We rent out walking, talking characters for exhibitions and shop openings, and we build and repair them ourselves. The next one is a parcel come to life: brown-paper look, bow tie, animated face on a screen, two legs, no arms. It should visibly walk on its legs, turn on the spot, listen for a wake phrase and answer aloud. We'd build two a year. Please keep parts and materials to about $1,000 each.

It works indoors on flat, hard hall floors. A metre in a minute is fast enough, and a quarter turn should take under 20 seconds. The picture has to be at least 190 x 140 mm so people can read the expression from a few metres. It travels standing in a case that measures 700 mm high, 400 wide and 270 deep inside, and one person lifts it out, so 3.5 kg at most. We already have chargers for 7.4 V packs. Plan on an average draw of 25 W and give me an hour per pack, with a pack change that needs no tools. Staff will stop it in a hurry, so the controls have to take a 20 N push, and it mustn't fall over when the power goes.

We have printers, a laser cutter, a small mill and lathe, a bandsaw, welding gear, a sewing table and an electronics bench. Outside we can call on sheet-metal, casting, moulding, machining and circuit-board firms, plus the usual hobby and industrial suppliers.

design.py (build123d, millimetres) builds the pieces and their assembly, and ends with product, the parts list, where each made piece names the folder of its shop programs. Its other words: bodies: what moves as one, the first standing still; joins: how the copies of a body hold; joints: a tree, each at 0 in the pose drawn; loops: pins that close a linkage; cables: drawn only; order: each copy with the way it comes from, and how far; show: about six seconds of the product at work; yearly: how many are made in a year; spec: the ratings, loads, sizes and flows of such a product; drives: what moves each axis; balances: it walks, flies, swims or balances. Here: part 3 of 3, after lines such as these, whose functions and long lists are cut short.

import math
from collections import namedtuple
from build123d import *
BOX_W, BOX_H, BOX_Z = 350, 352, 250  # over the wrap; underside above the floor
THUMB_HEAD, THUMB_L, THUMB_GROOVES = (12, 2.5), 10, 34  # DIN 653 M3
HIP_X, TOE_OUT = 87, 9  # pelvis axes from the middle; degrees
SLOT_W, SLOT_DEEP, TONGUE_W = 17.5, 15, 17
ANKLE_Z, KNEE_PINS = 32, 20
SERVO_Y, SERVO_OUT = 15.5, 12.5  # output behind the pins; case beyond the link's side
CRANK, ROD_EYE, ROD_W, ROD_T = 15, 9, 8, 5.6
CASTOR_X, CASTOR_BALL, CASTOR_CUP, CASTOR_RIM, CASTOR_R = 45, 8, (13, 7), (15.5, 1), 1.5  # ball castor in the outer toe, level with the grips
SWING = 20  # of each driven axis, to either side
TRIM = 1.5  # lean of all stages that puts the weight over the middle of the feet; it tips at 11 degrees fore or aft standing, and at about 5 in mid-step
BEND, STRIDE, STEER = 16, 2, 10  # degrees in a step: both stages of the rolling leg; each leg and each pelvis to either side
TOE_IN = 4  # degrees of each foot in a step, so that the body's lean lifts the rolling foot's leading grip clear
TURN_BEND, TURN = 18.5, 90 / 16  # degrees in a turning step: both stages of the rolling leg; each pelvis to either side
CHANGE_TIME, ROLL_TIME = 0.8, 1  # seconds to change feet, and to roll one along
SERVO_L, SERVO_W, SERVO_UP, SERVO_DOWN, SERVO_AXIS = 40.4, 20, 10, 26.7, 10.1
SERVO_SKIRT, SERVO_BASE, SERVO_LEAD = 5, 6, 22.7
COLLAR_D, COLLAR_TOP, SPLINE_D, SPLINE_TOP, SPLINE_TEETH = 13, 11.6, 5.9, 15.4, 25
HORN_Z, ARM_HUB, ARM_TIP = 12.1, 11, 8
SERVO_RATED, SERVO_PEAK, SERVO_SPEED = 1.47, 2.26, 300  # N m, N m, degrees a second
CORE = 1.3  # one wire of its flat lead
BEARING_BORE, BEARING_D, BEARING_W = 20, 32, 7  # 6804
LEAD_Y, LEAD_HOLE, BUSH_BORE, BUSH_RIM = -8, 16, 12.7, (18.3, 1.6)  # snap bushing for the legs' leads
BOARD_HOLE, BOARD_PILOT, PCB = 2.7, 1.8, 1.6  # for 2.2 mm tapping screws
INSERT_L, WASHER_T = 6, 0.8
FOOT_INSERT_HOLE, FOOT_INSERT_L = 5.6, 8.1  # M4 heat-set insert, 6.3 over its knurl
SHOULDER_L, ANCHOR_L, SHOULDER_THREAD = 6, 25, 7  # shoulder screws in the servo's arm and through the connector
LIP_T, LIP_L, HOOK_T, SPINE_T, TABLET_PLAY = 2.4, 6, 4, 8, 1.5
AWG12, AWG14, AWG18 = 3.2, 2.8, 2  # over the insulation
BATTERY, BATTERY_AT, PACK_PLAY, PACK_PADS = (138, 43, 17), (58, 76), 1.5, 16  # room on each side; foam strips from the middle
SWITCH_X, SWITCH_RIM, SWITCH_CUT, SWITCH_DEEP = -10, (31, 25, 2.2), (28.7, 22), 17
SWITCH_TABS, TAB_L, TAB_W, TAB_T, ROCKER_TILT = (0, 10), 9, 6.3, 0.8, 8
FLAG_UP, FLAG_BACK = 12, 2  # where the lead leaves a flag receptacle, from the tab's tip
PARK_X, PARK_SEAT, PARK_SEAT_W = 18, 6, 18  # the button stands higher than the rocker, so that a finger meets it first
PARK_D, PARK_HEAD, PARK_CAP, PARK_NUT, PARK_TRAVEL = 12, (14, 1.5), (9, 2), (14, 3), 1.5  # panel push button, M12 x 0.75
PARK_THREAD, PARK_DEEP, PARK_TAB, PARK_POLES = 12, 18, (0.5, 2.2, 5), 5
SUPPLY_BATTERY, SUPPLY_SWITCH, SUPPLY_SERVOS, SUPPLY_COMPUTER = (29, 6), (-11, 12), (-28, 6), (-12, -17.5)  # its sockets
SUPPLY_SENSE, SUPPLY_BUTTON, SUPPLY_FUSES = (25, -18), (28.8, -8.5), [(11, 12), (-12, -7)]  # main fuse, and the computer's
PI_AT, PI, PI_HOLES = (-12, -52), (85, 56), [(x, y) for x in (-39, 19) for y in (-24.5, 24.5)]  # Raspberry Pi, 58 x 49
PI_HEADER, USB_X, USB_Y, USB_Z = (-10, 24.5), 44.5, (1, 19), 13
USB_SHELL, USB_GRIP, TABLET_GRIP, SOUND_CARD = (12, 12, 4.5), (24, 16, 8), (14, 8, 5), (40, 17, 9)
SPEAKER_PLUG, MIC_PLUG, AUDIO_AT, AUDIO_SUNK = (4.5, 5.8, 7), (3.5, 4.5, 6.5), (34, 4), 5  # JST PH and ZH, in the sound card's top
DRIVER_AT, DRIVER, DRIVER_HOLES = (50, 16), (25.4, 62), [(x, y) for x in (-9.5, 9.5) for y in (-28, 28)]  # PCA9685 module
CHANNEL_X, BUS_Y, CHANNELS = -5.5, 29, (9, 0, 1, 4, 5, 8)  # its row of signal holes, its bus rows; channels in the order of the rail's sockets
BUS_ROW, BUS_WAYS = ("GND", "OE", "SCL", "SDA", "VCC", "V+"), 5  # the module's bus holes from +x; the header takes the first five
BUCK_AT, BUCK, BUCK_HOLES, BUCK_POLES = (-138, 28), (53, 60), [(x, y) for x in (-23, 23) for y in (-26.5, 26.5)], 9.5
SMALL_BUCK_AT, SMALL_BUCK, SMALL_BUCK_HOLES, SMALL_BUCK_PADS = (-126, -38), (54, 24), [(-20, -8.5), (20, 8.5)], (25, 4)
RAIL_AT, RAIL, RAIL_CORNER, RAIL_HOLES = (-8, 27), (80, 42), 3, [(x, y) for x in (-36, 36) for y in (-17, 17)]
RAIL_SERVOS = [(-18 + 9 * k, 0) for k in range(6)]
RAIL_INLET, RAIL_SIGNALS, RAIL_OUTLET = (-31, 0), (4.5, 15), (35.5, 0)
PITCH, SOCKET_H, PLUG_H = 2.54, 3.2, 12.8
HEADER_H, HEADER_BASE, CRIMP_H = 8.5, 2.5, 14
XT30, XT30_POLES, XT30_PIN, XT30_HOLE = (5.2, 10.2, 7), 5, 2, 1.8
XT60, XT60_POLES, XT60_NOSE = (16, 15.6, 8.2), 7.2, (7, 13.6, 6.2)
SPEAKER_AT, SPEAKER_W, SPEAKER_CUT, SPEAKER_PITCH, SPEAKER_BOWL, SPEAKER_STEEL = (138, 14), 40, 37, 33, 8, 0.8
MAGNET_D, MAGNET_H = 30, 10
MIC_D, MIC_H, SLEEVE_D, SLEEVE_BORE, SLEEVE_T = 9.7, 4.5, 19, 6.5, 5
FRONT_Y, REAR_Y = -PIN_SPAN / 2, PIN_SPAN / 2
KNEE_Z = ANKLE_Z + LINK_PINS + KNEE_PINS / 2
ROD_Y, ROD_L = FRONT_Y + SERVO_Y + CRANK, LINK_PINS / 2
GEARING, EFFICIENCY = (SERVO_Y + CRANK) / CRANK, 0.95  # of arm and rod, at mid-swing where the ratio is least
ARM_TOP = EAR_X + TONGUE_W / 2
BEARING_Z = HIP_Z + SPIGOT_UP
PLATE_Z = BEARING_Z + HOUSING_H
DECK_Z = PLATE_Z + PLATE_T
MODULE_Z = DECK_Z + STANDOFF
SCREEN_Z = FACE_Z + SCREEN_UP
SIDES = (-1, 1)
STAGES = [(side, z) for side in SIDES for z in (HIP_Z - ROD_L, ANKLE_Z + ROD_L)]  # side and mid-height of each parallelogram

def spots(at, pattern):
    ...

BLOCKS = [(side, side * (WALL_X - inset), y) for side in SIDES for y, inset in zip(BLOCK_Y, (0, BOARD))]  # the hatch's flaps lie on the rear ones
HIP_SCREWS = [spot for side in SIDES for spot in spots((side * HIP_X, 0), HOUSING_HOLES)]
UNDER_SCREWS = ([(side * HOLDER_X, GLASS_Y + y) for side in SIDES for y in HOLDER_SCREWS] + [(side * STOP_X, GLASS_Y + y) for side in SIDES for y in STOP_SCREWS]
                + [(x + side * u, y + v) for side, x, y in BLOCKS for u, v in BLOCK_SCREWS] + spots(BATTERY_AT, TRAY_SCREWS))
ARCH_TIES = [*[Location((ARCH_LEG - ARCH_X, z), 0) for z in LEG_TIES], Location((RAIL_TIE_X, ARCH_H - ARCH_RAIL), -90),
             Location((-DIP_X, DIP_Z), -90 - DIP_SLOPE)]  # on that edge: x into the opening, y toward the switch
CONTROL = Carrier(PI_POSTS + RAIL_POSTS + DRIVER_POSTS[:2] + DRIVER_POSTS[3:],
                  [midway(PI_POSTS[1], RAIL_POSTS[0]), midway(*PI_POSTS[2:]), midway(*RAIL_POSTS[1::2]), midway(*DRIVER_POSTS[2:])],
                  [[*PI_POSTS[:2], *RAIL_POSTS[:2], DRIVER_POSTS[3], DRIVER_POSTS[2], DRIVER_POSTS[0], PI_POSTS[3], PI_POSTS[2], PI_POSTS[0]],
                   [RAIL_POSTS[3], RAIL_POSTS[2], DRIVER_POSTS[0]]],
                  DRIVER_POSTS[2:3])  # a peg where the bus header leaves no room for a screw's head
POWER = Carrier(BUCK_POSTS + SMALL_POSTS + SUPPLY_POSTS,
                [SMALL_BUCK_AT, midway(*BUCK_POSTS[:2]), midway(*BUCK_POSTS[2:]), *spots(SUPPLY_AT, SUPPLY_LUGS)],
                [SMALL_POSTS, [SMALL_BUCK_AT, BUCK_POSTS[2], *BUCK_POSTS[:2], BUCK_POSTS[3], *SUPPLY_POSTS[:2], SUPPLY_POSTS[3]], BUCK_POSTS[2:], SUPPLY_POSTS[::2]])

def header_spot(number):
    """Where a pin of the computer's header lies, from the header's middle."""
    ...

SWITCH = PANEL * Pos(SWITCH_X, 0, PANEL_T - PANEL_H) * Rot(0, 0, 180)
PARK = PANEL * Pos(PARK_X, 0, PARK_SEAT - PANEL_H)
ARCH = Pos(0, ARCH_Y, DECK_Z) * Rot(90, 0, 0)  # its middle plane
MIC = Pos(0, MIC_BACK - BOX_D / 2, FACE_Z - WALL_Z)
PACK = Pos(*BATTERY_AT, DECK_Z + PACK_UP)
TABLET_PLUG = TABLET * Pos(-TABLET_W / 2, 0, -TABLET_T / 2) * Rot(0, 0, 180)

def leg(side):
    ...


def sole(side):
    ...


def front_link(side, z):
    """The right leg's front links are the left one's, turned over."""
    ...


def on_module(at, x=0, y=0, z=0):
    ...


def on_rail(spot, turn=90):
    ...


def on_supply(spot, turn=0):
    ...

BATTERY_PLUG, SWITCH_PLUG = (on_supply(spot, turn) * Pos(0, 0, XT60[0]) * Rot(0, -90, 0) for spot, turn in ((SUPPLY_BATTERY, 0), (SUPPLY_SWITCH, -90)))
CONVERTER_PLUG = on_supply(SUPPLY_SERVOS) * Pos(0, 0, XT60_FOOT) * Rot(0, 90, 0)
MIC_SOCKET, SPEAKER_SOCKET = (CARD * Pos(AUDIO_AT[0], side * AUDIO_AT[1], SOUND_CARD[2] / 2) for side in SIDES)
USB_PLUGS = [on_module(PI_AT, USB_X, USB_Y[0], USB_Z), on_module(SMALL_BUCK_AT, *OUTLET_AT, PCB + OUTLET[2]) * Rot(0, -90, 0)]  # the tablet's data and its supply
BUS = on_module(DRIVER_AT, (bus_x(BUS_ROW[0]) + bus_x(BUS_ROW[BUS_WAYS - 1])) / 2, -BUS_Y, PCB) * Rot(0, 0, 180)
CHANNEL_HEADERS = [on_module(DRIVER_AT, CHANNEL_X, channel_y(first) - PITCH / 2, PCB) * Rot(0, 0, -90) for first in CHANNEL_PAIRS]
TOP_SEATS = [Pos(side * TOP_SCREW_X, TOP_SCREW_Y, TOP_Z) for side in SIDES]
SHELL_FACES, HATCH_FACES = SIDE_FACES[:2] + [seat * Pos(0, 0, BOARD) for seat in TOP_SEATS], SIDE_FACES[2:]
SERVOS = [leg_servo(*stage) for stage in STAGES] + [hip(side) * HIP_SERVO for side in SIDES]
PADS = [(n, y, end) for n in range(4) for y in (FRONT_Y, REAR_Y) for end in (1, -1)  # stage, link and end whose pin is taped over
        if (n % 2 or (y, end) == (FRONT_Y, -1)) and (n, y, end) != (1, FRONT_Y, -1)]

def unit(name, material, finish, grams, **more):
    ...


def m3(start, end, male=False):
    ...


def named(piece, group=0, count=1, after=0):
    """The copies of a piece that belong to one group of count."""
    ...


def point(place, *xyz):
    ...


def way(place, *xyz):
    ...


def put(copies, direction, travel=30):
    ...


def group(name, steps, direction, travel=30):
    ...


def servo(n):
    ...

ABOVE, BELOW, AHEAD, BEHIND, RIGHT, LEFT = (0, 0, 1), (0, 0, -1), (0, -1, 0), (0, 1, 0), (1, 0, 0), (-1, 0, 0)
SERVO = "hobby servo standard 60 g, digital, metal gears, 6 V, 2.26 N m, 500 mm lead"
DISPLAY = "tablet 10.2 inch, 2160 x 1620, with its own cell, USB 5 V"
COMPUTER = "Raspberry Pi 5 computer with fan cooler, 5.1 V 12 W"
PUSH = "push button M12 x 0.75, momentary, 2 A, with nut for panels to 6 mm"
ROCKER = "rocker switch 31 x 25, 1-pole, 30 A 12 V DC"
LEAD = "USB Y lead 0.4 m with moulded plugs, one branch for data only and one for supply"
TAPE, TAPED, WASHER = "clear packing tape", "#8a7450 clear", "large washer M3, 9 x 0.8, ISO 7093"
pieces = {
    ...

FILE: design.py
    "Servo middle": unit(SERVO, "aluminium", "#b01e1e paint", 28),
    "Servo base": unit(SERVO, "pa6, glass-filled", "black plastic", 8),
    "Servo output": unit(SERVO, "brass", "brass", 2, threads=m3([0, 0, SPLINE_TOP], [0, 0, SPLINE_TOP - 7])),
    "Servo arm": unit("servo arm 25T, aluminium, M3 hole at 15 mm", "aluminium", "aluminium", 3, threads=m3([0, CRANK, ARM_TOP], [0, CRANK, HORN_Z])),
    "Servo disc": unit("servo disc horn 25T, aluminium, 23 mm", "aluminium", "aluminium", 3),
    "Tablet": unit(DISPLAY, "aluminium", "aluminium", 380),
    "Tablet glass": unit(DISPLAY, "glass", "#141a26 plastic", 107),
    "Tablet plug": unit(LEAD + ", device end", "pvc", "white plastic", 2),
    "USB plug": unit(LEAD + ", USB-A end", "pvc", "white plastic", 6),
    "Computer": unit(COMPUTER, "glass epoxy board", "green", 30),
    "Computer ports": unit(COMPUTER, "steel", "nickel", 16),
    "Computer cooler": unit(COMPUTER, "aluminium", "aluminium", 20),
    "Sound card": unit("USB sound card with 2.5 W amplifier and keyed microphone and speaker sockets, 5 V", "abs", "black plastic", 9),
    "Speaker plug": unit("JST PH crimp plug, 2 ways, 2 A", "pa66", "white plastic", 0.1),
    "Microphone plug": unit("JST ZH crimp plug, 2 ways, 1 A", "pa66", "white plastic", 0.1),
    "Servo driver": unit("PCA9685 16-channel PWM driver module, 3.3 V logic, without headers", "glass epoxy board", "#1c3f94 plastic", 5.5),
    "Servo converter": unit("step-down converter module 20 A 300 W, set to 6 V, with heat sinks", "aluminium", "aluminium", 80),
    "Computer converter": unit("step-down converter module 5 A, set to 5.1 V, with a USB-A outlet limited to 1.5 A", "glass epoxy board", "#1c3f94 plastic", 18),
    "Servo socket": unit("polarised pin header 2.54 mm, 3 ways, 4 A", "pa66", "white plastic", 0.3),
    "Servo plug": unit("polarised crimp plug 2.54 mm, 3 ways, 4 A", "pa66", "black plastic", 0.4),
    "Signal socket": unit("polarised pin header 2.54 mm, 6 ways, 4 A", "pa66", "white plastic", 0.6),
    "Signal plug": unit("polarised crimp plug 2.54 mm, 6 ways, 4 A", "pa66", "black plastic", 0.8),
    "Outlet socket": unit("polarised pin header 2.54 mm, 2 ways, 4 A", "pa66", "white plastic", 0.2),
    "Outlet plug": unit("polarised crimp plug 2.54 mm, 2 ways, 4 A", "pa66", "black plastic", 0.3),
    "Rail socket": unit("XT30 board socket, 15 A, 30 A peak", "pa66", "yellow plastic", 0.8),
    "Rail plug": unit("XT30 cable plug, 15 A, 30 A peak", "pa66", "yellow plastic", 1),
    "Header plug": unit("crimp housing 2.54 mm, 2 x 20 ways, 3 A, with two key plugs", "pa66", "black plastic", 3.5),
    "Bus socket": unit("polarised pin header 2.54 mm, 5 ways, 4 A", "pa66", "white plastic", 0.5),
    "Bus plug": unit("polarised crimp plug 2.54 mm, 5 ways, 4 A", "pa66", "black plastic", 0.6),
    "Channel socket": unit("polarised pin header 2.54 mm, 2 ways, 4 A", "pa66", "white plastic", 0.2),
    "Channel plug": unit("polarised crimp plug 2.54 mm, 2 ways, 4 A", "pa66", "black plastic", 0.3),
    "Sense socket": unit("polarised pin header 2.54 mm, 3 ways, 4 A", "pa66", "white plastic", 0.3),
    "Sense plug": unit("polarised crimp plug 2.54 mm, 3 ways, 4 A", "pa66", "black plastic", 0.4),
    "Button socket": unit("polarised pin header 2.54 mm, 2 ways, 4 A", "pa66", "white plastic", 0.2),
    "Button plug": unit("polarised crimp plug 2.54 mm, 2 ways, 4 A", "pa66", "black plastic", 0.3),
    "Flag receptacle": unit("insulated flag receptacle 6.3 x 0.8 for 12 AWG, 30 A", "pa66", "yellow plastic", 1.3),
    "Lead bushing": unit("snap bushing for a 16 mm hole, bore 12.7, panels to 6.4", "pa66", "black plastic", 0.8),
    "Lead tie": unit("cable tie 4.8 x 120, nylon", "pa66", "black plastic", 0.4),
    "Arch tie": unit("nylon cable tie 2.5 wide, 100 long, black", "pa66", "black plastic", 0.2),
    "Battery": unit("lithium polymer battery 7.4 V 4000 mAh, 30 A, with protection and balancing board and thermistor, XT60", "lithium polymer", "#27408b plastic", 205),
    "Battery socket": unit("XT60 board socket, male, 30 A", "pa66", "yellow plastic", 3.5),
    "Battery plug": unit("XT60 cable plug with sheath, female, 30 A", "pa66", "yellow plastic", 3.5),
    "Switch socket": unit("XT60 board socket, male, 30 A", "pa66", "yellow plastic", 3.5),
    "Switch plug": unit("XT60 cable plug with sheath, female, 30 A", "pa66", "yellow plastic", 3.5),
    "Converter socket": unit("XT60 board socket, female, 30 A", "pa66", "yellow plastic", 3.2),
    "Converter plug": unit("XT60 cable plug, male, 30 A", "pa66", "yellow plastic", 3.5),
    "Branch socket": unit("XT30 board socket, female, 15 A", "pa66", "yellow plastic", 1),
    "Branch plug": unit("XT30 cable plug, male, 15 A", "pa66", "yellow plastic", 0.8),
    "Battery strap": unit("hook-and-loop strap 20 x 200", "fabric", "black fabric", 2.5),
    "Fuse holder": unit("board holder for an ATO blade fuse, 30 A", "pa66", "black plastic", 2.5),
    "Fuse": unit("ATO blade fuse 30 A 32 V", "pa66", "green plastic", 1.5),
    "Branch fuse": unit("ATO blade fuse 5 A 32 V", "pa66", "#c89b5a plastic", 1.5),
    "Park button": unit(PUSH, "stainless steel 304", "stainless steel", 5, threads=[{"male": True, "d": PARK_D, "pitch": 0.75, "from": [0, 0, 0], "to": [0, 0, -PARK_THREAD]}]),
    "Park cap": unit(PUSH, "stainless steel 304", "stainless steel", 0.8),
    "Park nut": unit(PUSH, "nickel brass", "nickel", 1.1,
                     threads=[{"male": False, "d": PARK_D, "pitch": 0.75, "from": [0, 0, -PARK_SEAT], "to": [0, 0, -PARK_SEAT - PARK_NUT[1]]}]),
    "Main switch": unit(ROCKER, "pa66", "black plastic", 9.4),
    "Switch rocker": unit(ROCKER, "pa66", "red plastic", 3.1),
    "Speaker": unit("miniature speaker, square frame 40, 4 ohm, 3 W", "zinc steel", "blackened steel", 44),
    "Microphone": unit("electret microphone 9.7 mm, two pads, 2 V", "aluminium", "aluminium", 0.6),
    # Rod, horn and foot screws carry a nylon locking patch, which isn't drawn
    "Rod screw": unit("shoulder screw 4 x 6, M3, 12.9", "alloy steel 12.9", "blackened steel", 1.7, threads=m3([0, 0, -1.5], [0, 0, -SHOULDER_THREAD], male=True)),
    "Rod bolt": unit("shoulder screw 4 x 25, M3, 12.9", "alloy steel 12.9", "blackened steel", 3.6, threads=m3([0, 0, -WASHER_T], [0, 0, -SHOULDER_THREAD], male=True)),
    "Bearing inner ring": {"bought": "BEARING 6804"},
    "Bearing outer ring": {"bought": "BEARING 6804"},
    "Hinge pin": unit("hinge pin 4 x 45, steel, knurled at one end", "steel", "steel", 4.4),
    "Rod washer": unit(WASHER, "steel", "zinc steel", 0.35),
    "Rod nut": {"bought": "ISO10511 M3"},
    "Seam dowel": {"bought": "ISO2338 3x30"},
    "Servo screw": {"bought": "TAPPING 3.5x13"},
    "Shell screw": {"bought": "ISO7380 M3x8"},
    "Hatch screw": unit("knurled thumb screw M3 x 10, low, head 12 x 2.5", "stainless steel 303", "stainless steel", 2.6, threads=m3([0, 0, 0], [0, 0, -THUMB_L], male=True)),
    "Plate screw": {"bought": "TAPPING 3.5x16"},
    "Disc screw": {"bought": "TAPPING 2.9x13"},
    "Retainer screw": {"bought": "TAPPING 2.9x13"},
    "Horn screw": {"bought": "ISO7380 M3x8"},
    "Foot screw": {"bought": "ISO10642 M4x16"},
    "Arch screw": {"bought": "TAPPING 2.9x13"},
    "Carrier screw": {"bought": "TAPPING 2.9x13"},
    "Clip screw": {"bought": "TAPPING 2.9x9.5"},
    "Board screw": {"bought": "TAPPING 2.2x6.5"},
    "Short screw": {"bought": "ISO7045 M2.5x12"},
    "Nut": {"bought": "ISO10511 M2.5"},
    "Shell washer": unit(WASHER, "steel", "zinc steel", 0.35),
    "Block insert": {"bought": "INSERT M3x6"},
    "Foot insert": unit("heat-set insert M4 x 8.1, 6.3 over the knurl, for a 5.6 hole", "brass", "brass", 0.9,
                        threads=[{"male": False, "d": 4, "pitch": 0.7, "from": [0, 0, 0], "to": [0, 0, -FOOT_INSERT_L]}]),
}

bodies, joints, loops, drives, joins = {"body": []}, [], [], [], []
order = [{"put": ["Pelvis plate-1"]}]

# Pelvis: each hip carrier turns in two ball bearings, on the disc horn of its servo.
for k, (side, hand) in enumerate(zip(SIDES, ("left", "right"))):
    housing_copy, carrier_copy, disc_copy = f"Hip housing-{k + 1}", f"Hip carrier-{k + 1}", f"Servo disc-{k + 1}"
    inner, outer, unit_copies = named("Bearing inner ring", k, 2), named("Bearing outer ring", k, 2), servo(4 + k)
    bodies[f"{hand} hip"] = [carrier_copy, disc_copy, unit_copies[3], *inner, *named("Disc screw", k, 4)]
    joints.append({"name": f"{hand} pelvis", "type": "hinge", "on": "body", "moves": f"{hand} hip", "at": [side * HIP_X, 0, BEARING_Z + BEARING_W], "axis": ABOVE,
                   "range": [-SWING - side * TOE_OUT, SWING - side * TOE_OUT]})
    drives.append({"joint": f"{hand} pelvis", "by": unit_copies[::3], "rated": SERVO_RATED, "peak": SERVO_PEAK, "speed": SERVO_SPEED, "brake": False})
    order += group(f"{hand} housing", [{"put": [housing_copy]}, *[put(list(rings), BELOW) for rings in zip(inner, outer)],
                                       put(named("Bearing retainer", k), BELOW), put(named("Retainer screw", k, 4), BELOW)], BELOW)
    order.append(put(named("Plate screw", k, 4), ABOVE))
    order += [put([carrier_copy], BELOW), put([disc_copy], ABOVE), put(named("Disc screw", k, 4), ABOVE, 40), put(unit_copies, ABOVE), put(named("Servo screw", 4 + k, 4), ABOVE, 45)]

# On the plate: boards, supply, sound and display. The boards are screwed to their carriers on the bench, and the arch is built there with its switch.
under = iter(named("Plate screw", count=len(UNDER_SCREWS), after=len(HIP_SCREWS)))
cradle_screws, stop_screws, block_screws, tray_screws = ([next(under) for _ in range(count)] for count in (4, 4, 8, 2))
rail_sockets, driver_sockets = named("Servo socket", count=6) + ["Signal socket-1", "Outlet socket-1", "Rail socket-1"], ["Bus socket-1", *named("Channel socket", count=3)]
supply_sockets = [f"{name} socket-1" for name in ("Converter", "Branch", "Sense", "Switch", "Button", "Battery")]
plugs, supply_plugs = ([copy.replace("socket", "plug") for copy in sockets] for sockets in (rail_sockets + driver_sockets, supply_sockets))
fuses, fuse_holders, arch_ties = ["Fuse-1", "Branch fuse-1"], named("Fuse holder", count=2), named("Arch tie", count=len(ARCH_TIES))
flags, top_inserts, pack_pads = named("Flag receptacle", count=2), named("Block insert", count=2, after=len(BLOCKS)), named("Battery pad", count=2)
block_steps = [group(f"block {k + 1}", [{"put": named("Wall block", k)}, put(named("Block insert", k), (side, 0, 0))], (AHEAD, ABOVE)[k % 2]) for k, (side, x, y) in enumerate(BLOCKS)]
panel_steps = [{"put": ["Switch panel-1"]}, put(top_inserts, ABOVE), put(["Main switch-1", "Switch rocker-1"], ABOVE, 40), put(flags, BELOW, 10),
               put(["Park button-1", "Park cap-1"], ABOVE), put(["Park nut-1"], BELOW)]
order += group("control", [{"put": ["Control carrier-1"]}, put(["Computer-1", "Computer ports-1", "Computer cooler-1"], ABOVE),
                           *group("driver", [{"put": ["Servo driver-1"]}, put(driver_sockets, ABOVE)], ABOVE),
                           *group("rail", [{"put": ["Rail board-1"]}, put(rail_sockets, ABOVE)], ABOVE), put(named("Board screw", count=len(CONTROL.posts)), ABOVE, 40)], ABOVE)
order += group("power", [{"put": ["Power carrier-1"]}, put(["Servo converter-1", "Computer converter-1"], ABOVE),
                         *group("supply", [{"put": ["Power board-1"]}, put(supply_sockets + fuse_holders, ABOVE)], ABOVE),
                         put(named("Board screw", count=len(POWER.posts), after=len(CONTROL.posts)), ABOVE, 40), put(fuses + supply_plugs[:2], ABOVE)], ABOVE)
order += [put(named("Carrier screw", count=len(CONTROL.lugs + POWER.lugs)), BELOW), put(["Speaker-1"], BELOW), put(named("Short screw", count=4), BELOW), put(named("Nut", count=4), ABOVE),
          *group("tray", [{"put": ["Battery tray-1"]}, put(pack_pads, ABOVE)], ABOVE),
          put(tray_screws, BELOW), put(["Lead bushing-1"], ABOVE), put(["Header plug-1"], ABOVE), put(["Battery-1"], ABOVE), {"put": ["Battery strap-1"], "in_place": "wound"},
          put(plugs[6:] + supply_plugs[2:3], ABOVE), put(["USB plug-1", "Sound card-1"], RIGHT, 14), put(["USB plug-2", "Speaker plug-1"], ABOVE),
          put(named("Display cradle", count=2), ABOVE, 60), put(cradle_screws, BELOW), put(named("Display cushion", count=2), AHEAD),
          {"put": ["Tablet-1", "Tablet glass-1"], "path": [[0, 0, LIP_L + 1], [0, -30, 0]]}, put(named("Display clip", count=2), ABOVE), put(named("Clip screw", count=2), BEHIND),
          put(named("Display stop", count=2), ABOVE), put(stop_screws, BELOW), put(["Tablet plug-1"], LEFT, 15),
          *group("arch", [{"put": ["Box arch-1"]}, *group("panel", panel_steps, ABOVE, 50), *block_steps[0], *block_steps[2], put(named("Arch screw", count=4), BEHIND),
                          {"put": arch_ties, "in_place": "tied"}], ABOVE, 60),
          *block_steps[1], *block_steps[3], put(block_screws, BELOW), put(supply_plugs[3:5], ABOVE)]
joins += [[socket, "Rail board-1", "solder"] for socket in rail_sockets] + [[socket, "Servo driver-1", "solder"] for socket in driver_sockets]
joins += [[socket, "Power board-1", "solder"] for socket in supply_sockets + fuse_holders] + [[*pair, "press"] for pair in zip(fuses, fuse_holders)]
joins += [[tie, "Box arch-1", "tie"] for tie in arch_ties]
joins += [[plug, plug.replace("plug", "socket"), "press"] for plug in plugs + supply_plugs] + [[copy, "Main switch-1", "press"] for copy in flags]
insert_seats = named("Wall block", count=len(BLOCKS)) + ["Switch panel-1"] * 2 + named("Hatch pad", count=2)
joins += [[*named("Block insert", k), seat, "press"] for k, seat in enumerate(insert_seats)]  # heat-set
joins += [["Header plug-1", "Computer-1", "press"], ["USB plug-1", "Computer ports-1", "press"], ["USB plug-2", "Computer converter-1", "press"],
          ["Sound card-1", "Computer ports-1", "press"], ["Speaker plug-1", "Sound card-1", "press"], ["Microphone plug-1", "Sound card-1", "press"],
          ["Tablet plug-1", "Tablet-1", "press"], ["Main switch-1", "Switch panel-1", "snap"], ["Lead bushing-1", "Pelvis plate-1", "snap"],
          ["Battery strap-1", "Battery-1", "tie"],  # the strap closes by hook and loop
          ["Display cushion-1", "Display cradle-1", "glue"], ["Display cushion-2", "Display cradle-2", "glue"], *[[copy, "Battery tray-1", "glue"] for copy in pack_pads]]
bodies["rocker"] = ["Switch rocker-1"]
joints.append({"name": "main switch", "type": "hinge", "on": "body", "moves": "rocker", "at": point(SWITCH, 0, 0, SWITCH_RIM[2] / 2), "axis": way(SWITCH, 0, 1, 0),
               "range": [0, 2 * ROCKER_TILT], "holds_by": ["Switch rocker-1", "Main switch-1"]})
bodies["park cap"] = ["Park cap-1"]
joints.append({"name": "park button", "type": "slide", "on": "body", "moves": "park cap", "at": point(PARK, 0, 0, PARK_HEAD[1]), "axis": BELOW, "range": [0, PARK_TRAVEL]})

# Legs: two parallelograms each. The servo on the front link pushes, by arm and rod, against the connector above.
# The hinges without a range don't turn all round: the loops hold them, and the connectors' lands stop each stage 2 degrees past its range
for n, (side, z) in enumerate(STAGES):
    k, lower = divmod(n, 2)
    hand, across, outward, inward = ("left", "right")[k], way(leg(side), 1, 0, 0), way(leg(side), side, 0, 0), way(leg(side), -side, 0, 0)
    stage = f"{hand} {('upper', 'lower')[lower]}"
    top, bottom = (f"{hand} {name}" for name in ("hip", "knee", "foot")[lower:lower + 2])
    front, back, crank, push_rod = (f"{stage} {name}" for name in ("front link", "rear link", "crank", "rod"))
    head_copy, tail_copy, rear_copy = f"Front link head-{n + 1}", f"Front link tail-{n + 1}", f"Rear link-{n + 1}"
    pins, dowels, screws = named("Hinge pin", n, 4), named("Seam dowel", n, 2), named("Servo screw", n, 4)
    bolt_copy, washer_copy, nut_copy = (f"Rod {part}-{n + 1}" for part in ("bolt", "washer", "nut"))
    bodies[top] += [bolt_copy, washer_copy, nut_copy]
    joins.append([bolt_copy, bodies[top][0], "press"])
    eyes = [head_copy, tail_copy][::-side] + [rear_copy] * 2  # the piece that each pin is pressed into
    pads = [(copy, eyes[2 * (y > 0) + (end < 0)]) for i, (m, y, end) in enumerate(PADS) if m == n for copy in named("Pin pad", i, 2)]
    bodies[front] = [head_copy, tail_copy, *pins[:2], *dowels, *screws, *servo(n)[:3], *[copy for copy, on in pads if on != rear_copy]]
    bodies[back] = [rear_copy, *pins[2:], *[copy for copy, on in pads if on == rear_copy]]
    bodies[crank] = [servo(n)[3], f"Servo arm-{n + 1}", f"Horn screw-{n + 1}", f"Rod screw-{n + 1}"]
    bodies[push_rod] = named("Drive rod", n)
    end_steps = [put(named("Knee connector", k), BELOW)]
    bodies[bottom] = named("Knee connector", k)
    if lower:
        treads, ball_copy = named("Toe grip", k, 2) + named("Toe castor", k), f"Toe ball-{k + 1}"
        foot_steps = [{"put": named("Ankle connector", k)}, *[put(named(piece, k), BELOW) for piece in ("Foot insert", "Foot", "Foot screw")]]
        joins += [[copy, f"Foot-{k + 1}", "glue"] for copy in treads]
        bodies[bottom], bodies[f"{hand} ball"] = [copy for step in foot_steps for copy in step["put"]] + treads, [ball_copy]
        end_steps = group(bottom, [*foot_steps, put(treads[:2], BELOW), put([treads[2], ball_copy], BELOW)], BELOW)
        joins.append([f"Foot insert-{k + 1}", f"Ankle connector-{k + 1}", "press"])  # heat-set
    rod_x = side * (TONGUE_W + SHOULDER_L) / 2
    for name, on, moves, at in [(f"{stage} leg", top, front, (0, FRONT_Y, z + ROD_L)), (f"{hand} {('knee pin', 'ankle')[lower]}", front, bottom, (0, FRONT_Y, z - ROD_L)),
                                (f"{stage} rear pin", top, back, (0, REAR_Y, z + ROD_L)), (f"{stage} servo", front, crank, (0, FRONT_Y + SERVO_Y, z)),
                                (f"{stage} crank pin", crank, push_rod, (rod_x, ROD_Y, z))]:
        joints.append({"name": name, "type": "hinge", "on": on, "moves": moves, "at": point(leg(side), *at), "axis": across})
    joints[-5]["range"] = [-SWING, SWING]
    if lower:  # the ball rolls every way
        joints.append({"name": f"{hand} castor", "type": "hinge", "on": bottom, "moves": f"{hand} ball", "at": point(sole(side), CASTOR_X, 0, CASTOR_BALL / 2), "axis": across})
    loops += [{"between": [back, bottom], "at": point(leg(side), 0, REAR_Y, z - ROD_L), "axis": across},
              {"between": [push_rod, top], "at": point(leg(side), rod_x, ROD_Y, z + ROD_L), "axis": across}]
    drives.append({"joint": f"{stage} leg", "by": servo(n)[::3], "rated": round(SERVO_RATED * GEARING * EFFICIENCY, 1), "peak": round(SERVO_PEAK * GEARING * EFFICIENCY, 1),
                   "speed": round(SERVO_SPEED / GEARING), "brake": False})
    joins += [[head_copy, tail_copy, "glue"], *[[copy, half, "glue"] for copy in dowels for half in (head_copy, tail_copy)],
              *[[copy, eye, "press"] for copy, eye in zip(pins, eyes)], *[[copy, on, "glue"] for copy, on in pads]]
    tailward = way(front_link(side, z), 0, 0, -1)
    order += group(front, [{"put": [head_copy]}, put(dowels, tailward), put([tail_copy], tailward), put(servo(n), way(leg(side), 0, 1, 0)), put(screws, outward, 40),
                           put(named("Servo arm", n), outward), put(named("Horn screw", n), outward), put(named("Drive rod", n), outward), put(named("Rod screw", n), outward)], BELOW)
    order += [put(pins[:1], outward, 50), put([bolt_copy], outward, 40), put([washer_copy], inward, 15), put([nut_copy], inward, 15), put([rear_copy], BELOW), put(pins[2:3], outward, 50),
              *end_steps, put(pins[1::2], outward, 50)]
    order += [put([copy for copy, on in pads[i::2]], way(leg(side), side * out, 0, 0), 10) for i, out in enumerate(SIDES)]

# The servos are plugged in, and the tie takes the pull of the legs' leads; then the box goes over the chassis from the front.
order += [put(plugs[:6], ABOVE), {"put": ["Lead tie-1"], "in_place": "tied"}]
order += group("box", [{"put": ["Box shell-1"]}, put(["Face wrap-1"], AHEAD), put(["Wrap strip-1"], AHEAD), put(["Frame spacer-1"], BEHIND, 240), put(["Screen frame-1"], BEHIND, 240),
                       put(["Bow tie-1"], AHEAD), put(["Bow tape-1", "Brow tape-1"], AHEAD), put(["Microphone sleeve-1"], ABOVE, 15), put(["Microphone-1"], ABOVE, 15)], AHEAD, 240)
for k, direction in enumerate((LEFT, RIGHT)):
    order += [put(named("Shell washer", k), direction), put(named("Shell screw", k), direction)]
order += [put(named("Shell washer", 1, 2), ABOVE), put(named("Shell screw", 1, 2), ABOVE), put(["Microphone plug-1"], ABOVE, 15), put(["Battery plug-1"], ABOVE, 15)]

# The hatch is held by two thumb screws a side, 186 mm apart; the battery is changed through it, and charged outside the robot.
hatch_steps = [{"put": ["Rear hatch-1"]}]
for k, (outward, inward) in enumerate(((LEFT, RIGHT), (RIGHT, LEFT))):
    hatch_steps += group(f"pad {k + 1}", [{"put": named("Hatch pad", k)}, put(named("Block insert", k, after=len(BLOCKS + TOP_SEATS)), outward)], inward)
    joins.append([*named("Hatch pad", k), "Rear hatch-1", "glue"])
order += group("hatch", hatch_steps, BEHIND, 50)
for k, direction in enumerate((LEFT, RIGHT)):
    order += [put(named("Shell washer", count=4, after=len(SHELL_FACES))[k::2], direction), put(named("Hatch screw", count=4)[k::2], direction)]
joins += [["Face wrap-1", "Box shell-1", "glue"], ["Wrap strip-1", "Box shell-1", "glue"], ["Frame spacer-1", "Box shell-1", "glue"], ["Screen frame-1", "Frame spacer-1", "glue"],
          *[[copy, "Face wrap-1", "glue"] for copy in ("Bow tie-1", "Bow tape-1", "Brow tape-1")], ["Microphone sleeve-1", "Box shell-1", "glue"], ["Microphone-1", "Microphone sleeve-1", "press"]]

# Supply rails
#   7.4 V, 30 A: battery -> XT60 -> power board: 30 A fuse -> XT60 -> main switch and back, on 12 AWG tied along the arch -> XT60 -> servo converter (15 A), on 12 AWG,
#     and 5 A fuse -> XT30 -> computer converter (4 A), on 18 AWG. The board is the only place where this rail branches: each solder cup, flag and terminal takes one wire.
#   6 V, 20 A: servo converter -> XT30 -> rail board, on 14 AWG -> a resettable fuse for each servo, and one of 0.5 A for V+ of the driver. A servo's fuse holds 1.1 A
#     (1 N m for good, where the gait asks 0.8 at most) and trips from 1.95 A: it passes the 2.5 A of a start, and opens after some seconds of a stall.
#   5.1 V, 5 A: computer converter -> the computer's header pins 2 and 4, back from 6 and 14 (2.4 A), and on by USB to the sound card (0.6 A, with the ports' limit
#     set to 1.6 A); the converter's own USB outlet -> the tablet (1.5 A). The tablet wakes and charges when this comes on, and sleeps when it goes off.
#   3.3 V, 20 mA: the computer's pin 1 -> the driver's VCC, with ground, data and clock. OE has no wire; the module pulls it low.
# Stops
#   The main switch cuts the servos and the computer, whose memory card is mounted read-only. It is switched off with the robot parked, or in an emergency.
#   The park button -> power board -> the computer's pin 37; the board's comparator, which lets go under 7.0 V or if its lead is off -> pin 35; ground on pin 39.
#     On either, the computer ends the step, straightens both legs and shuts down, minutes before the pack's protection would cut the supply.
# Servos (each with its own amplifier and potentiometer, no brake): driver channel -> signal lead -> rail board -> three-core lead.
#   Left pelvis 9, upper 0, lower 1; right pelvis 8, upper 5, lower 4.
# The loudspeaker and the microphone each have a pair with a plug on the sound card. The cooler's fan is plugged into the computer.
# The spare length of bought leads is left out, and each branch of the USB lead is one line for all its cores
KNEE_CORD = [(-9.5, -8, 0), (-11.5, -30, 0), (-9, -38, -4), (9, -38, -4), (11.5, -30, 0), (9.5, -8, 0)]  # three turns of cord round the right knee's nose
SERVO_CORD = [(-25, 4, 31.2), (-26, -13, 31.2), (-30, -13, 31.2), (-31.5, -6, 32), (-33, -5, 40)]  # a bight of it with its end, on the right lower servo
LEAD_LOOP, TIE_RUN = 52, 16
RED, DARK_WIRE, WHITE = "#b3261e plastic", "black plastic", "white plastic"
MODULE_TOP, CRIMP_TOP = MODULE_Z + PCB, PCB + HEADER_BASE + CRIMP_H
PLUG_TOP, TERMINAL_Z = MODULE_TOP + SOCKET_H + PLUG_H, MODULE_TOP + 5


def cable(d, finish, corners, moving=("body", 0)):
    """A cable that rounds the corners of a line; its first points may ride on a moving body."""
    corners = [Vector(corner) for corner in corners]
    runs = list(zip(corners, corners[1:]))
    stations = [(corners[0], runs[0]), *[((a + b) / 2, (a, b)) for a, b in runs[1:-1]], (corners[-1], runs[-1])]
    return {"d": d, "finish": finish, "through": [[moving[0] if k < moving[1] else "body", [round(v, 2) for v in at], [round(v, 4) for v in (b - a).normalized()]]
                                                  for k, (at, (a, b)) in enumerate(stations)]}


def arch(start, end, top):
    """From one upright terminal to another."""
    return [start, (*start[:2], top), (*end[:2], top), end]


def header_pin(number):
    return point(on_module(PI_AT, *PI_HEADER), *header_spot(number), CRIMP_TOP)


def plug_way(place, ways, k):
    """Where core k leaves a polarised plug."""
    return point(place, (k - (ways - 1) / 2) * PITCH, 0, SOCKET_H + PLUG_H)


def servo_lead(n, socket, corners, moving=("body", 0)):
    """Ground, supply and signal core, from a servo's grommet by way of corners to its plug on the rail board."""
    x, y = spots(RAIL_AT, RAIL_SERVOS)[socket]
    start, onward = Vector(point(SERVOS[n], SERVO_AXIS + 1.2, 0, -SERVO_LEAD)), Vector(way(SERVOS[n], 1, 0, 0))
    flat = Vector(way(SERVOS[n], 0, 1, 0))
    line = [start, start + onward * 9, *map(Vector, corners)]
    return [cable(CORE, finish, [*[at + flat * (k * CORE) for at in line], (x, y + k * PITCH, PLUG_TOP + 22 - k * CORE), (x, y + k * PITCH, PLUG_TOP)], moving)
            for k, finish in ((-1, DARK_WIRE), (0, RED), (1, WHITE))]


def riser(place):
    """A slack loop behind the hips, then up through the bushing, at that place in the bundle."""
    x, spread = place * CORE, place * 5
    return [(spread, LEAD_Y + LEAD_LOOP, PLATE_Z - 65), (x, LEAD_Y, PLATE_Z - 35), (x, LEAD_Y, DECK_Z + 3), (x, LEAD_Y, DECK_Z + 12), (spread, LEAD_Y, PLUG_TOP + 22)]


def along_arch(out, back):
    """Through the ties on the arch: out from its edge, and back from its middle plane."""
    return [point(ARCH * tie, out, run, -back) for tie in ARCH_TIES for run in (-TIE_RUN, TIE_RUN)]


buck_in, buck_out = ([(BUCK_AT[0] + u * BUCK_POLES / 2, BUCK_AT[1] + end * BUCK[1] / 2, TERMINAL_Z) for u in (1, -1)] for end in (1, -1))
small_in, small_out = ([point(on_module(SMALL_BUCK_AT), end * SMALL_BUCK_PADS[0], u * SMALL_BUCK_PADS[1], PCB) for u in (1, -1)] for end in (-1, 1))
data_end, supply_end = (point(place, USB_GRIP[0], 0, 0) for place in USB_PLUGS)
tablet_end = point(TABLET_PLUG, TABLET_GRIP[0], 0, 0)


def ahead(at, x=0, y=0, z=0):
    return (at[0] + x, at[1] + y, at[2] + z)


cables = [
    cable(3, WHITE, [data_end, ahead(data_end, 18), (74, -56, 450), (-120, -60, 474), (-162, -66, SCREEN_Z), ahead(tablet_end, -22), tablet_end]),
    cable(3, WHITE, [supply_end, ahead(supply_end, z=30), (-146, -50, 464), (-164, -72, SCREEN_Z + 4), ahead(tablet_end, -22), tablet_end]),
    *servo_lead(4, 0, [(-76, -22, 418), (-45, 0, 434)]),
    *servo_lead(5, 5, [(80, -18, 424), (46, -2, 456)]),
    *servo_lead(0, 1, [(-44, -10, 296), (-22, -8, 282), *riser(-1.5)], ("left upper front link", 2)),
    *servo_lead(2, 4, [(44, -8, 230), (22, -8, 236), (16, -8, 275), *riser(1.5)], ("right upper front link", 2)),
    *servo_lead(1, 2, [(-44, -10, 137), (-19, -10, 150), (-7, -9, 185), (-3, -8, 250), (-3, -8, 275), *riser(-0.5)], ("left lower front link", 3)),
    *servo_lead(3, 3, [(44, -9, 74), (22, -9, 86), (7, -9, 112), (12, -8, 160), (16, -8, 215), (8, -8, 275), *riser(0.5)], ("right lower front link", 4)),
    *[cable(CORE, "#7d5cae plastic", [point(leg(1), x, y, KNEE_Z + z + turn * CORE) for x, y, z in KNEE_CORD], ("right knee", len(KNEE_CORD))) for turn in (-1, 0, 1)],
    cable(CORE, "#7d5cae plastic", [point(leg(1), x, y, ANKLE_Z + ROD_L + z) for x, y, z in SERVO_CORD], ("right lower front link", len(SERVO_CORD))),
]

for k, finish in enumerate((RED, DARK_WIRE)):
    inlet = point(on_rail(RAIL_INLET, 0), 0, (0.5 - k) * XT30_POLES, 2 * XT30[2])
    outlet = point(on_rail(RAIL_OUTLET), (0.5 - k) * PITCH, 0, SOCKET_H + PLUG_H)
    terminal = point(on_module(DRIVER_AT), 12.25, (0.5 - k) * 3.5, PCB + 4)
    tag, pad = point(Pos(*SPEAKER_AT, PLATE_Z), 6 * k - 3, -MAGNET_D / 2 - 1.7, SPEAKER_BOWL + 1.5), point(MIC, (k - 0.5) * PITCH, 0, MIC_H + 0.4)
    to_speaker, to_mic = (point(place, 0, 2 * k - 1, size[2] - AUDIO_SUNK) for place, size in ((SPEAKER_SOCKET, SPEAKER_PLUG), (MIC_SOCKET, MIC_PLUG)))
    cell, pole = point(PACK, -BATTERY[0] / 2, (0.5 - k) * XT60_POLES, BATTERY[2] / 2 + 1), point(BATTERY_PLUG, XT60[0], (0.5 - k) * XT60_POLES, 0)
    to_servos, to_computer = point(CONVERTER_PLUG, -XT60[0], (0.5 - k) * XT60_POLES, 0), point(on_supply(SUPPLY_COMPUTER), (0.5 - k) * XT30_POLES, 0, 2 * XT30[2])
    to_switch, flag_end = point(SWITCH_PLUG, XT60[0], (0.5 - k) * XT60_POLES, 0), point(SWITCH, SWITCH_TABS[k], -FLAG_UP, -SWITCH_DEEP - TAB_L - FLAG_BACK)
    to_button, button_tab = plug_way(on_supply(SUPPLY_BUTTON), 2, k), point(PARK, (k - 0.5) * PARK_POLES, 0, -PARK_DEEP - PARK_TAB[2])
    heavy, light = along_arch(AWG12 / 2, (k - 0.5) * AWG12), along_arch(AWG12 + CORE / 2, (k - 0.5) * CORE)
    cables += [
        cable(AWG12, finish, [cell, ahead(cell, -16), ahead(cell, -16, z=32), ahead(cell, 2, z=44), ahead(cell, 2, z=76), ahead(pole, z=47), pole]),
        cable(AWG12, RED, [to_switch, ahead(to_switch, z=22 - 4 * k), ahead(heavy[0], 12, 28, -16 + 4 * k), ahead(heavy[0], z=-14 + 4 * k), *heavy[1:],
                           ahead(heavy[-1], 14, 24, -20), ahead(flag_end, y=46, z=-32), ahead(flag_end, y=46), flag_end]),
        cable(CORE, ("yellow plastic", DARK_WIRE)[k], [to_button, ahead(to_button, z=28 - 2 * k), ahead(light[0], 16, 14, -12 + 2 * k), ahead(light[0], z=-12 + 2 * k), *light[1:],
                                                       ahead(light[-1], 10, 0, -11), ahead(button_tab, y=14 + 2 * k, z=-40), ahead(button_tab, y=14, z=-10), ahead(button_tab, z=-10), button_tab]),
        cable(AWG12, finish, [to_servos, ahead(to_servos, z=22), ahead(buck_in[k], y=30 - 8 * k, z=40), ahead(buck_in[k], y=30 - 8 * k), buck_in[k]]),
        cable(AWG14, finish, [buck_out[k], ahead(buck_out[k], y=-16), ahead(buck_out[k], 8, -16, 36), (*inlet[:2], 448), inlet]),
        cable(AWG18, finish, arch(to_computer, small_in[k], 424 + 3 * k)),
        *[cable(1.6, finish, arch(small_out[k], header_pin(number), 426 + number)) for number in ((2, 4), (6, 14))[k]],
        cable(1.6, finish, [outlet, (*outlet[:2], 424), ahead(terminal, 10, z=26), ahead(terminal, 10), terminal]),
        cable(1.2, finish, [to_speaker, ahead(to_speaker, z=10), ahead(to_speaker, 40, z=10), (*tag[:2], 416), tag]),
        cable(1.2, finish, [to_mic, ahead(to_mic, z=12), (62 + 2 * k, -66, 424), (62 + 2 * k, -66, 355), (*pad[:2], 300), pad]),
    ]
for k, (number, name, finish) in enumerate(((9, "GND", DARK_WIRE), (5, "SCL", "yellow plastic"), (3, "SDA", "blue plastic"), (1, "VCC", RED))):
    cables.append(cable(CORE, finish, arch(header_pin(number), plug_way(BUS, BUS_WAYS, BUS_ROW.index(name)), 442 + 1.5 * k)))
for k, (number, finish) in enumerate(((35, "blue plastic"), (39, DARK_WIRE), (37, "yellow plastic"))):  # battery low, ground, park
    cables.append(cable(CORE, finish, arch(header_pin(number), plug_way(on_supply(SUPPLY_SENSE), 3, k), 452 + 1.5 * k)))
for k, channel in enumerate(CHANNELS):
    block, place = divmod(channel, 4)
    source, target = plug_way(CHANNEL_HEADERS[block], 2, place), plug_way(on_rail(RAIL_SIGNALS, 0), len(CHANNELS), k)
    cables.append(cable(CORE, "orange plastic", arch(source, target, 432 - 1.5 * k)))


def pose(rolling, stride=0, turns=(0, 0), seconds=CHANGE_TIME, bend=BEND):
    """The rolling leg is bent. stride: the left leg forward and the right one back; turns: of each foot from straight ahead."""
    move = {}
    for side, hand, turn in zip(SIDES, ("left", "right"), turns):
        lean, knee = TRIM + side * stride, bend * (hand == rolling)
        move.update({f"{hand} upper leg": lean - knee, f"{hand} lower leg": lean + knee, f"{hand} pelvis": turn - side * TOE_OUT})
    return {"move": move, "seconds": seconds}


def step(rolling, standing, stride, turns, bend=BEND):
    """One foot rolls to its place; then the legs change over."""
    return [pose(rolling, stride, turns, ROLL_TIME, bend), pose(standing, stride, turns, CHANGE_TIME, bend)]


# It shuffles on a flat, hard floor, and no foot leaves it. Bending a leg leans the body 3 degrees onto the castor in that foot's outer toe, which lifts its rubber grips
# by about 1 mm, after the pins' play and the flex of plate and legs; that foot rolls while the other stays on its grips. These hold against the drag of a clean castor,
# 0.03 to 0.05, also on a dusty floor. Without slip, two steps make 100 mm, and eight turning steps about 90 degrees. The lean is left out here
TWO_STEPS = step("left", "right", STRIDE, (TOE_IN - STEER, -TOE_IN - STEER)) + step("right", "left", -STRIDE, (STEER + TOE_IN, STEER - TOE_IN))
TURNING_STEPS = step("left", "right", 0, (TURN, -TURN), TURN_BEND) + step("right", "left", 0, (-TURN, TURN), TURN_BEND)
product = {
    "name": "Free-roaming animatronic with screen face",
    "yearly": 2,
    "pieces": pieces,
    "bodies": bodies,
    "joins": joins,
    "joints": joints,
    "loops": loops,
    "drives": drives,
    "balances": True,
    "cables": cables,
    "order": order,
    "show": [{"move": {"main switch": 2 * ROCKER_TILT}, "seconds": 0.2}, {"light": True, "seconds": 0.2}, pose("left", 0, (-TOE_OUT, TOE_OUT)), *TWO_STEPS, *TURNING_STEPS[:-1],
             {"move": {"park button": PARK_TRAVEL}, "seconds": 0.1}, {"move": {"park button": 0}, "seconds": 0.1}, pose(None, 0, (-TURN, TURN))],
    "spec": {"grams": 2700, "size": [BOX_W, None, BOX_Z + BOX_H], "volts": 7.4, "watts": 25, "run_hours": 1,
             "loads": [{"joint": drive["joint"], "newton_metres": drive["peak"]} for drive in drives] + [{"on": "Switch panel-1", "newtons": 20, "way": BELOW}]},
}
